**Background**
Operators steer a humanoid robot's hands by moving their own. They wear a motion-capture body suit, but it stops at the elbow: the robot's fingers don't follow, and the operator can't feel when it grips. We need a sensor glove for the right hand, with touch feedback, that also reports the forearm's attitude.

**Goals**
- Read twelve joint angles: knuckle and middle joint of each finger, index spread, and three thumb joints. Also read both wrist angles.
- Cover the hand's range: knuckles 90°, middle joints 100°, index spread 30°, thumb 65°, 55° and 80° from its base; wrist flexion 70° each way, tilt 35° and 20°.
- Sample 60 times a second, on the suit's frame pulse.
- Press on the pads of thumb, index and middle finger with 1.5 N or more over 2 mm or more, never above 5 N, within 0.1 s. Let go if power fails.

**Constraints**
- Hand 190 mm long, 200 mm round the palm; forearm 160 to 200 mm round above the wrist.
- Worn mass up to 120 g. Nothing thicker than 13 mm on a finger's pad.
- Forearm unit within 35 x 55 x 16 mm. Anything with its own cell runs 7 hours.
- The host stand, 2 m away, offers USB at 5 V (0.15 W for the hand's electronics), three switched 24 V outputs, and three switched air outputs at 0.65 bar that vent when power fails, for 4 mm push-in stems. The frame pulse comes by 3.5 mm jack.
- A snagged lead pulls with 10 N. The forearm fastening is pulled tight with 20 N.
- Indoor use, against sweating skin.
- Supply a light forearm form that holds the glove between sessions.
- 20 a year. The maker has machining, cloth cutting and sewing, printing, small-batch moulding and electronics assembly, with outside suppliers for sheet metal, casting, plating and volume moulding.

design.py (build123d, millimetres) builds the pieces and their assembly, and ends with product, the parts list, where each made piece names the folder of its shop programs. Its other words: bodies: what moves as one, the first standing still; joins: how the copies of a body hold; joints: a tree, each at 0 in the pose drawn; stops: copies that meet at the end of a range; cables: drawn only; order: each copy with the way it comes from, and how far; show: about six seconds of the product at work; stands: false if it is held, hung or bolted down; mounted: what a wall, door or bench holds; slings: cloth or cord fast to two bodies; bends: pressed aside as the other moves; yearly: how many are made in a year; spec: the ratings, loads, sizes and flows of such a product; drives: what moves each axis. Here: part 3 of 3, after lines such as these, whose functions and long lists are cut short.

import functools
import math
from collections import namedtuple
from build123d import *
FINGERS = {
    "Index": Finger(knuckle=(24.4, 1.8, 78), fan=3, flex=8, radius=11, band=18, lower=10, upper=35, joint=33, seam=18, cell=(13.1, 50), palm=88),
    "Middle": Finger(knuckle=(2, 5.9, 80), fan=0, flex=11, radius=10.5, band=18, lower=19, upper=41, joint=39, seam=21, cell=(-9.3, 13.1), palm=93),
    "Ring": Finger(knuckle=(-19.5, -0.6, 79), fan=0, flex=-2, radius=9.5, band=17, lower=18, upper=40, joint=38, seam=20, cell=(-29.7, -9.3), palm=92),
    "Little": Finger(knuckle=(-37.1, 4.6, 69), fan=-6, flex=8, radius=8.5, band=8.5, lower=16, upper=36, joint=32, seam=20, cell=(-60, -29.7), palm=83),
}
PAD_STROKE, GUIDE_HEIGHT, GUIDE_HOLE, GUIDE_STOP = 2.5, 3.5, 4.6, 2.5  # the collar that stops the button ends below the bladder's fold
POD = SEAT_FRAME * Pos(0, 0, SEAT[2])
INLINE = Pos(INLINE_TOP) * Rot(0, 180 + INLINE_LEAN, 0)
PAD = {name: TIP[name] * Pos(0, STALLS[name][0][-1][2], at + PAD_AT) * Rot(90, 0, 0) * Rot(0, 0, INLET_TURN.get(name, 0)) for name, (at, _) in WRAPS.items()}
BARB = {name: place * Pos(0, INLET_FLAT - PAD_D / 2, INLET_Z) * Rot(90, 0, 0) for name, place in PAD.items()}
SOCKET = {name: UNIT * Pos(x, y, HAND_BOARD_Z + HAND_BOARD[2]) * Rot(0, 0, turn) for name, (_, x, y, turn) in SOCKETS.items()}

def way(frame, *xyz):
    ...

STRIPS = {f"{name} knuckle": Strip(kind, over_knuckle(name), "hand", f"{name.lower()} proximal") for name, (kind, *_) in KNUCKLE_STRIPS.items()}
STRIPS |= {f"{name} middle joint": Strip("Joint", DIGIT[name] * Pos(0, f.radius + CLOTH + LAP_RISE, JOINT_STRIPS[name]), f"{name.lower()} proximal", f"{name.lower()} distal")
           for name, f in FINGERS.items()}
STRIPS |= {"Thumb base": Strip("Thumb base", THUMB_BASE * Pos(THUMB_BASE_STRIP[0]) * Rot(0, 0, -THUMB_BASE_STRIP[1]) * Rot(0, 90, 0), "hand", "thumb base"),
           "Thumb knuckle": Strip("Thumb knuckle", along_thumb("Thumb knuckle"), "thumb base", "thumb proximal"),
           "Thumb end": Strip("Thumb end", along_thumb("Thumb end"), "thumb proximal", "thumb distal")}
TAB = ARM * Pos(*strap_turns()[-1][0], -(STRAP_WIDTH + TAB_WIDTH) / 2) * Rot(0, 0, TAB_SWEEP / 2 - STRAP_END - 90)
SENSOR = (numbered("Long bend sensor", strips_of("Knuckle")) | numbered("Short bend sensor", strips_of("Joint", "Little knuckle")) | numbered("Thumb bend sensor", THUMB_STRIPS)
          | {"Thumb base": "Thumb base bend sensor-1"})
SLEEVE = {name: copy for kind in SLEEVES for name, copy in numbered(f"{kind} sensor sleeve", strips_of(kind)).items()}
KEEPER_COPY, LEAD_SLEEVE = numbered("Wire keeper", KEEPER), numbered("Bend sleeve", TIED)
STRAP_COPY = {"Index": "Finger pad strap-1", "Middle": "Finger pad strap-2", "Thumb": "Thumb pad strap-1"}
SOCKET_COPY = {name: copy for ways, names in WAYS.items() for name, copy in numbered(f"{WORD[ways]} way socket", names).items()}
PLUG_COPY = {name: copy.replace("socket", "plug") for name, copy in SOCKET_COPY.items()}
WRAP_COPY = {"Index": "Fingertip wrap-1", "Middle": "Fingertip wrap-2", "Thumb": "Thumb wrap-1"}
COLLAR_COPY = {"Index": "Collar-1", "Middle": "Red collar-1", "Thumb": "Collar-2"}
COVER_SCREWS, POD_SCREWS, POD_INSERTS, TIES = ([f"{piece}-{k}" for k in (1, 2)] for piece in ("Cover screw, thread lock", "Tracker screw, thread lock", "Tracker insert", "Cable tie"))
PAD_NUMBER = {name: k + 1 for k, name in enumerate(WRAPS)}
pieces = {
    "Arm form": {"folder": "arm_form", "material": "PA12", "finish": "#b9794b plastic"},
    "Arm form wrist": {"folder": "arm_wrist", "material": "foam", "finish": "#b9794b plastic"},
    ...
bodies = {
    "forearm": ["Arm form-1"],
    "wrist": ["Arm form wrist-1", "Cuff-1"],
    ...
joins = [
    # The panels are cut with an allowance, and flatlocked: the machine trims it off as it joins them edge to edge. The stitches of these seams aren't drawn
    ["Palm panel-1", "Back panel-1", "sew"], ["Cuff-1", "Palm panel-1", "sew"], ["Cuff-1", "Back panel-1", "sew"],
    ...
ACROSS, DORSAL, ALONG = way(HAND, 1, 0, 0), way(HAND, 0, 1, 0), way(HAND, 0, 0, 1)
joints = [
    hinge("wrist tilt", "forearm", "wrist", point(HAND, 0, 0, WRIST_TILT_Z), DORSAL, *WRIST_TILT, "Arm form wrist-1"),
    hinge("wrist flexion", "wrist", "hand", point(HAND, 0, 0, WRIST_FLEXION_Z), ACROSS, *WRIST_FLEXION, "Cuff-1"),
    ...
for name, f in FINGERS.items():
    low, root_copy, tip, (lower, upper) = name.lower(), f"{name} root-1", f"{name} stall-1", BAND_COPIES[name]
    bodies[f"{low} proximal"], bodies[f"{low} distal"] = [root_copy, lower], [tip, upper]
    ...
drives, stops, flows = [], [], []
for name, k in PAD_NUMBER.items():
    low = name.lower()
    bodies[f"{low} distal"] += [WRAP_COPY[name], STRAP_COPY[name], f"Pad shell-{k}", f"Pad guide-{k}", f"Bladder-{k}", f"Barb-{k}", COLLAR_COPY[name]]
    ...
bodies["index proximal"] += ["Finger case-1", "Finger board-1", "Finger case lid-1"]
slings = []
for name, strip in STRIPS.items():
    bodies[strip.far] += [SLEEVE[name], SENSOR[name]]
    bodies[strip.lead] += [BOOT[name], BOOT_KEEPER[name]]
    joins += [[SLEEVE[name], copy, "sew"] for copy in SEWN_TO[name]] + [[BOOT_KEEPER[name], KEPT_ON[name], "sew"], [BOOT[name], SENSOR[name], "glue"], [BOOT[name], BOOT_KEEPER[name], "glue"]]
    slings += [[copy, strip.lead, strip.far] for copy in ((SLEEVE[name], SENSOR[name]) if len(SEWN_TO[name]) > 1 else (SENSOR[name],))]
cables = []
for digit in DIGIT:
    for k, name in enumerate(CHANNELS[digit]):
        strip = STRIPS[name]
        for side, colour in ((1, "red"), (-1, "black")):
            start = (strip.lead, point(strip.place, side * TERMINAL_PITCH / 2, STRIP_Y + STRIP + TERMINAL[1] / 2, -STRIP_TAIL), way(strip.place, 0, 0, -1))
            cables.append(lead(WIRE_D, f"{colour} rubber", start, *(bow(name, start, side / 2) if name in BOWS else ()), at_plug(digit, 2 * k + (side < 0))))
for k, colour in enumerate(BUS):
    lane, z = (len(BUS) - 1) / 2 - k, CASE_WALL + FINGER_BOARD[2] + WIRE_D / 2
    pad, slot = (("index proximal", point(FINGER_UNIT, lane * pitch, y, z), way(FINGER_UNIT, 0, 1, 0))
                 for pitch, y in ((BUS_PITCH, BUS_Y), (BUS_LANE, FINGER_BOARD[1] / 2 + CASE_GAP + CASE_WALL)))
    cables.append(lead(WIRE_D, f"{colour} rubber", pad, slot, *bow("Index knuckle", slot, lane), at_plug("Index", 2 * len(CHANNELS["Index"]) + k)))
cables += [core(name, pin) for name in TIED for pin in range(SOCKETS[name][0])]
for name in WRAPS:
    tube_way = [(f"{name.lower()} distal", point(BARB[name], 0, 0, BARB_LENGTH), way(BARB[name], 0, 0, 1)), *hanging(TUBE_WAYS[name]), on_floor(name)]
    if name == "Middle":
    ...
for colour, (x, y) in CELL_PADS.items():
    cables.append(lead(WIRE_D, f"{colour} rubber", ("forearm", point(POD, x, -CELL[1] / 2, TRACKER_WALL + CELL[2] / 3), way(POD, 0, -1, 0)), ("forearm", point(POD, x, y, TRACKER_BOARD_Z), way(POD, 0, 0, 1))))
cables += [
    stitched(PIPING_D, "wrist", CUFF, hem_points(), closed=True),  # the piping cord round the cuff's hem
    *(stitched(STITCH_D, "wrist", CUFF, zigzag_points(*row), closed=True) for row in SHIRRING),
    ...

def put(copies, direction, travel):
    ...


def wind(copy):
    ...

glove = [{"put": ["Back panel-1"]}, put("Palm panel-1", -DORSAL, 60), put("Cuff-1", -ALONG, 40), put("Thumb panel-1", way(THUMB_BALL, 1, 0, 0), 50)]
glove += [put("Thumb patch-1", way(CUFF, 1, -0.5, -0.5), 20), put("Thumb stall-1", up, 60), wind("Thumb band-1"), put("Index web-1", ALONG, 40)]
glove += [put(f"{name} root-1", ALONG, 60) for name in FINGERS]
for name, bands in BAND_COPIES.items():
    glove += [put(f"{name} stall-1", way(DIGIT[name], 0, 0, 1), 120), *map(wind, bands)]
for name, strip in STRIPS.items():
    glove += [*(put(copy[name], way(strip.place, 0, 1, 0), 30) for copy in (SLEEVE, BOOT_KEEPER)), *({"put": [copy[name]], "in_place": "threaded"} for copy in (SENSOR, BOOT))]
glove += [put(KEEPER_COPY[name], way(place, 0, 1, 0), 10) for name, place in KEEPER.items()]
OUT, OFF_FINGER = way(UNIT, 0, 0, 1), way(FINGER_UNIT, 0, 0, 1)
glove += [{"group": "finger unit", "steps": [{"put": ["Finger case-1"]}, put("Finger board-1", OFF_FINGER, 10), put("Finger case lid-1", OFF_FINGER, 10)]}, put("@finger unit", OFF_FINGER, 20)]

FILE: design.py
glove += [{"group": "hand board", "steps": [{"put": ["Hand board-1"]}, put(list(SOCKET_COPY.values()), OUT, 10)]},
          {"group": "tray", "steps": [{"put": ["Board tray-1"]}, put(["Insert-1", "Insert-2"], OUT, 10)]}, put("@tray", OUT, 30), put("@hand board", OUT, 30),
          *(put(PLUG_COPY[name], way(place, 0, -1, 0), 5) for name, place in SOCKET.items()), *(put(copy, OUT, 10) for copy in LEAD_SLEEVE.values()),
          {"put": TIES, "in_place": "tied"}, put("Board cover-1", OUT, 30), put(COVER_SCREWS, OUT, 20)]
for name, k in PAD_NUMBER.items():
    inward, down = way(PAD[name], 0, 0, -1), way(BARB[name], 0, 0, 1)
    glove += [{"group": f"{name.lower()} pad", "steps": [{"put": [f"Pad shell-{k}"]}, put(f"Barb-{k}", down, 10), put(f"Bladder-{k}", inward, 10), put(f"Pad button-{k}", inward, 10),
                                                          put(f"Pad guide-{k}", inward, 10)]},
              put(f"@{name.lower()} pad", -inward, 20), wind(STRAP_COPY[name]), {"put": [WRAP_COPY[name]], "in_place": "opened"}, put(COLLAR_COPY[name], down, 15)]
OFF = way(POD, 0, 0, 1)
order = [
    {"put": ["Arm form-1"]}, put("Arm form wrist-1", ALONG, 20),
    wind("Strap lining-1"), wind("Strap-1"), wind("Strap hook-1"), put("Strap tab-1", way(TAB, 1, 0, 0), 20),  # these four are sewn together flat, and wound on as one
    {"group": "tracker", "steps": [{"put": ["Tracker base-1"]}, put("Tracker cell-1", OFF, 20), put("Tracker board-1", OFF, 20),
                                   {"group": "tracker cover", "steps": [{"put": ["Tracker cover-1"]}, put(POD_INSERTS, -OFF, 15)]}, put("@tracker cover", OFF, 20),
                                   put(POD_SCREWS, -OFF, 20), put("Tracker seat-1", -OFF, 10)]},
    put("@tracker", OFF, 30),
    {"group": "glove", "steps": glove}, put("@glove", ALONG, 60),
    # Connector, marker and plugs come on their leads
    put("In-line connector-1", -ACROSS, 60), put("Lead marker-1", way(INLINE, 0, 0, 1), 12),
    put(["Air plug-1", "Air plug-2", "Air plug-3", "USB plug-1", "Sync plug-1"], Vector(0, -1, 0), 40),
]


def pose(seconds, curls, **more):
    move = {joint["name"]: 0 for joint in joints} | {name.replace("_", " "): value for name, value in more.items()}
    for name, (knuckle, middle) in curls.items():
        move |= {f"{name} knuckle": knuckle, f"{name} middle joint": middle}
    return {"move": move, "seconds": seconds}


GRASP = {"index": (22, 45), "middle": (28, 45), "ring": (45, 55), "little": (45, 55)}
THUMB_IN = {"thumb_base": 50, "thumb_knuckle": 4, "thumb_end": 6}
show = [
    pose(1.2, GRASP, wrist_flexion=-15, **THUMB_IN),
    pose(0.5, GRASP, wrist_flexion=-15, **THUMB_IN, index_pad=PAD_STROKE, middle_pad=PAD_STROKE, thumb_pad=PAD_STROKE),
    pose(0.8, {}),
    pose(1.0, {name.lower(): (65, 80) for name in FINGERS}, wrist_flexion=20, thumb_end=25),
    pose(0.9, {}, wrist_tilt=-15),
    pose(1.0, {"ring": (75, 85), "little": (70, 85)}, index_spread=20, wrist_tilt=8, thumb_base=45, thumb_knuckle=35, thumb_end=45),
    pose(0.9, {}),
]

product = {
    "name": "Sensor glove for hand teleoperation, with touch feedback",
    "yearly": 20,
    "pieces": pieces, "bodies": bodies, "joins": joins, "joints": joints, "stops": stops, "drives": drives, "slings": slings,
    "bends": [[f"{name} stall-1", f"Pad button-{k}"] for name, k in PAD_NUMBER.items()] + [[SENSOR[n], SLEEVE[n]] for n in STRIPS],
    "cables": cables, "order": order, "show": show,
    "stands": False, "mounted": ["Arm form-1"],
    "spec": {"grams": 160, "volts": 5, "watts": 0.15, "run_hours": 7, "flows": flows},
}
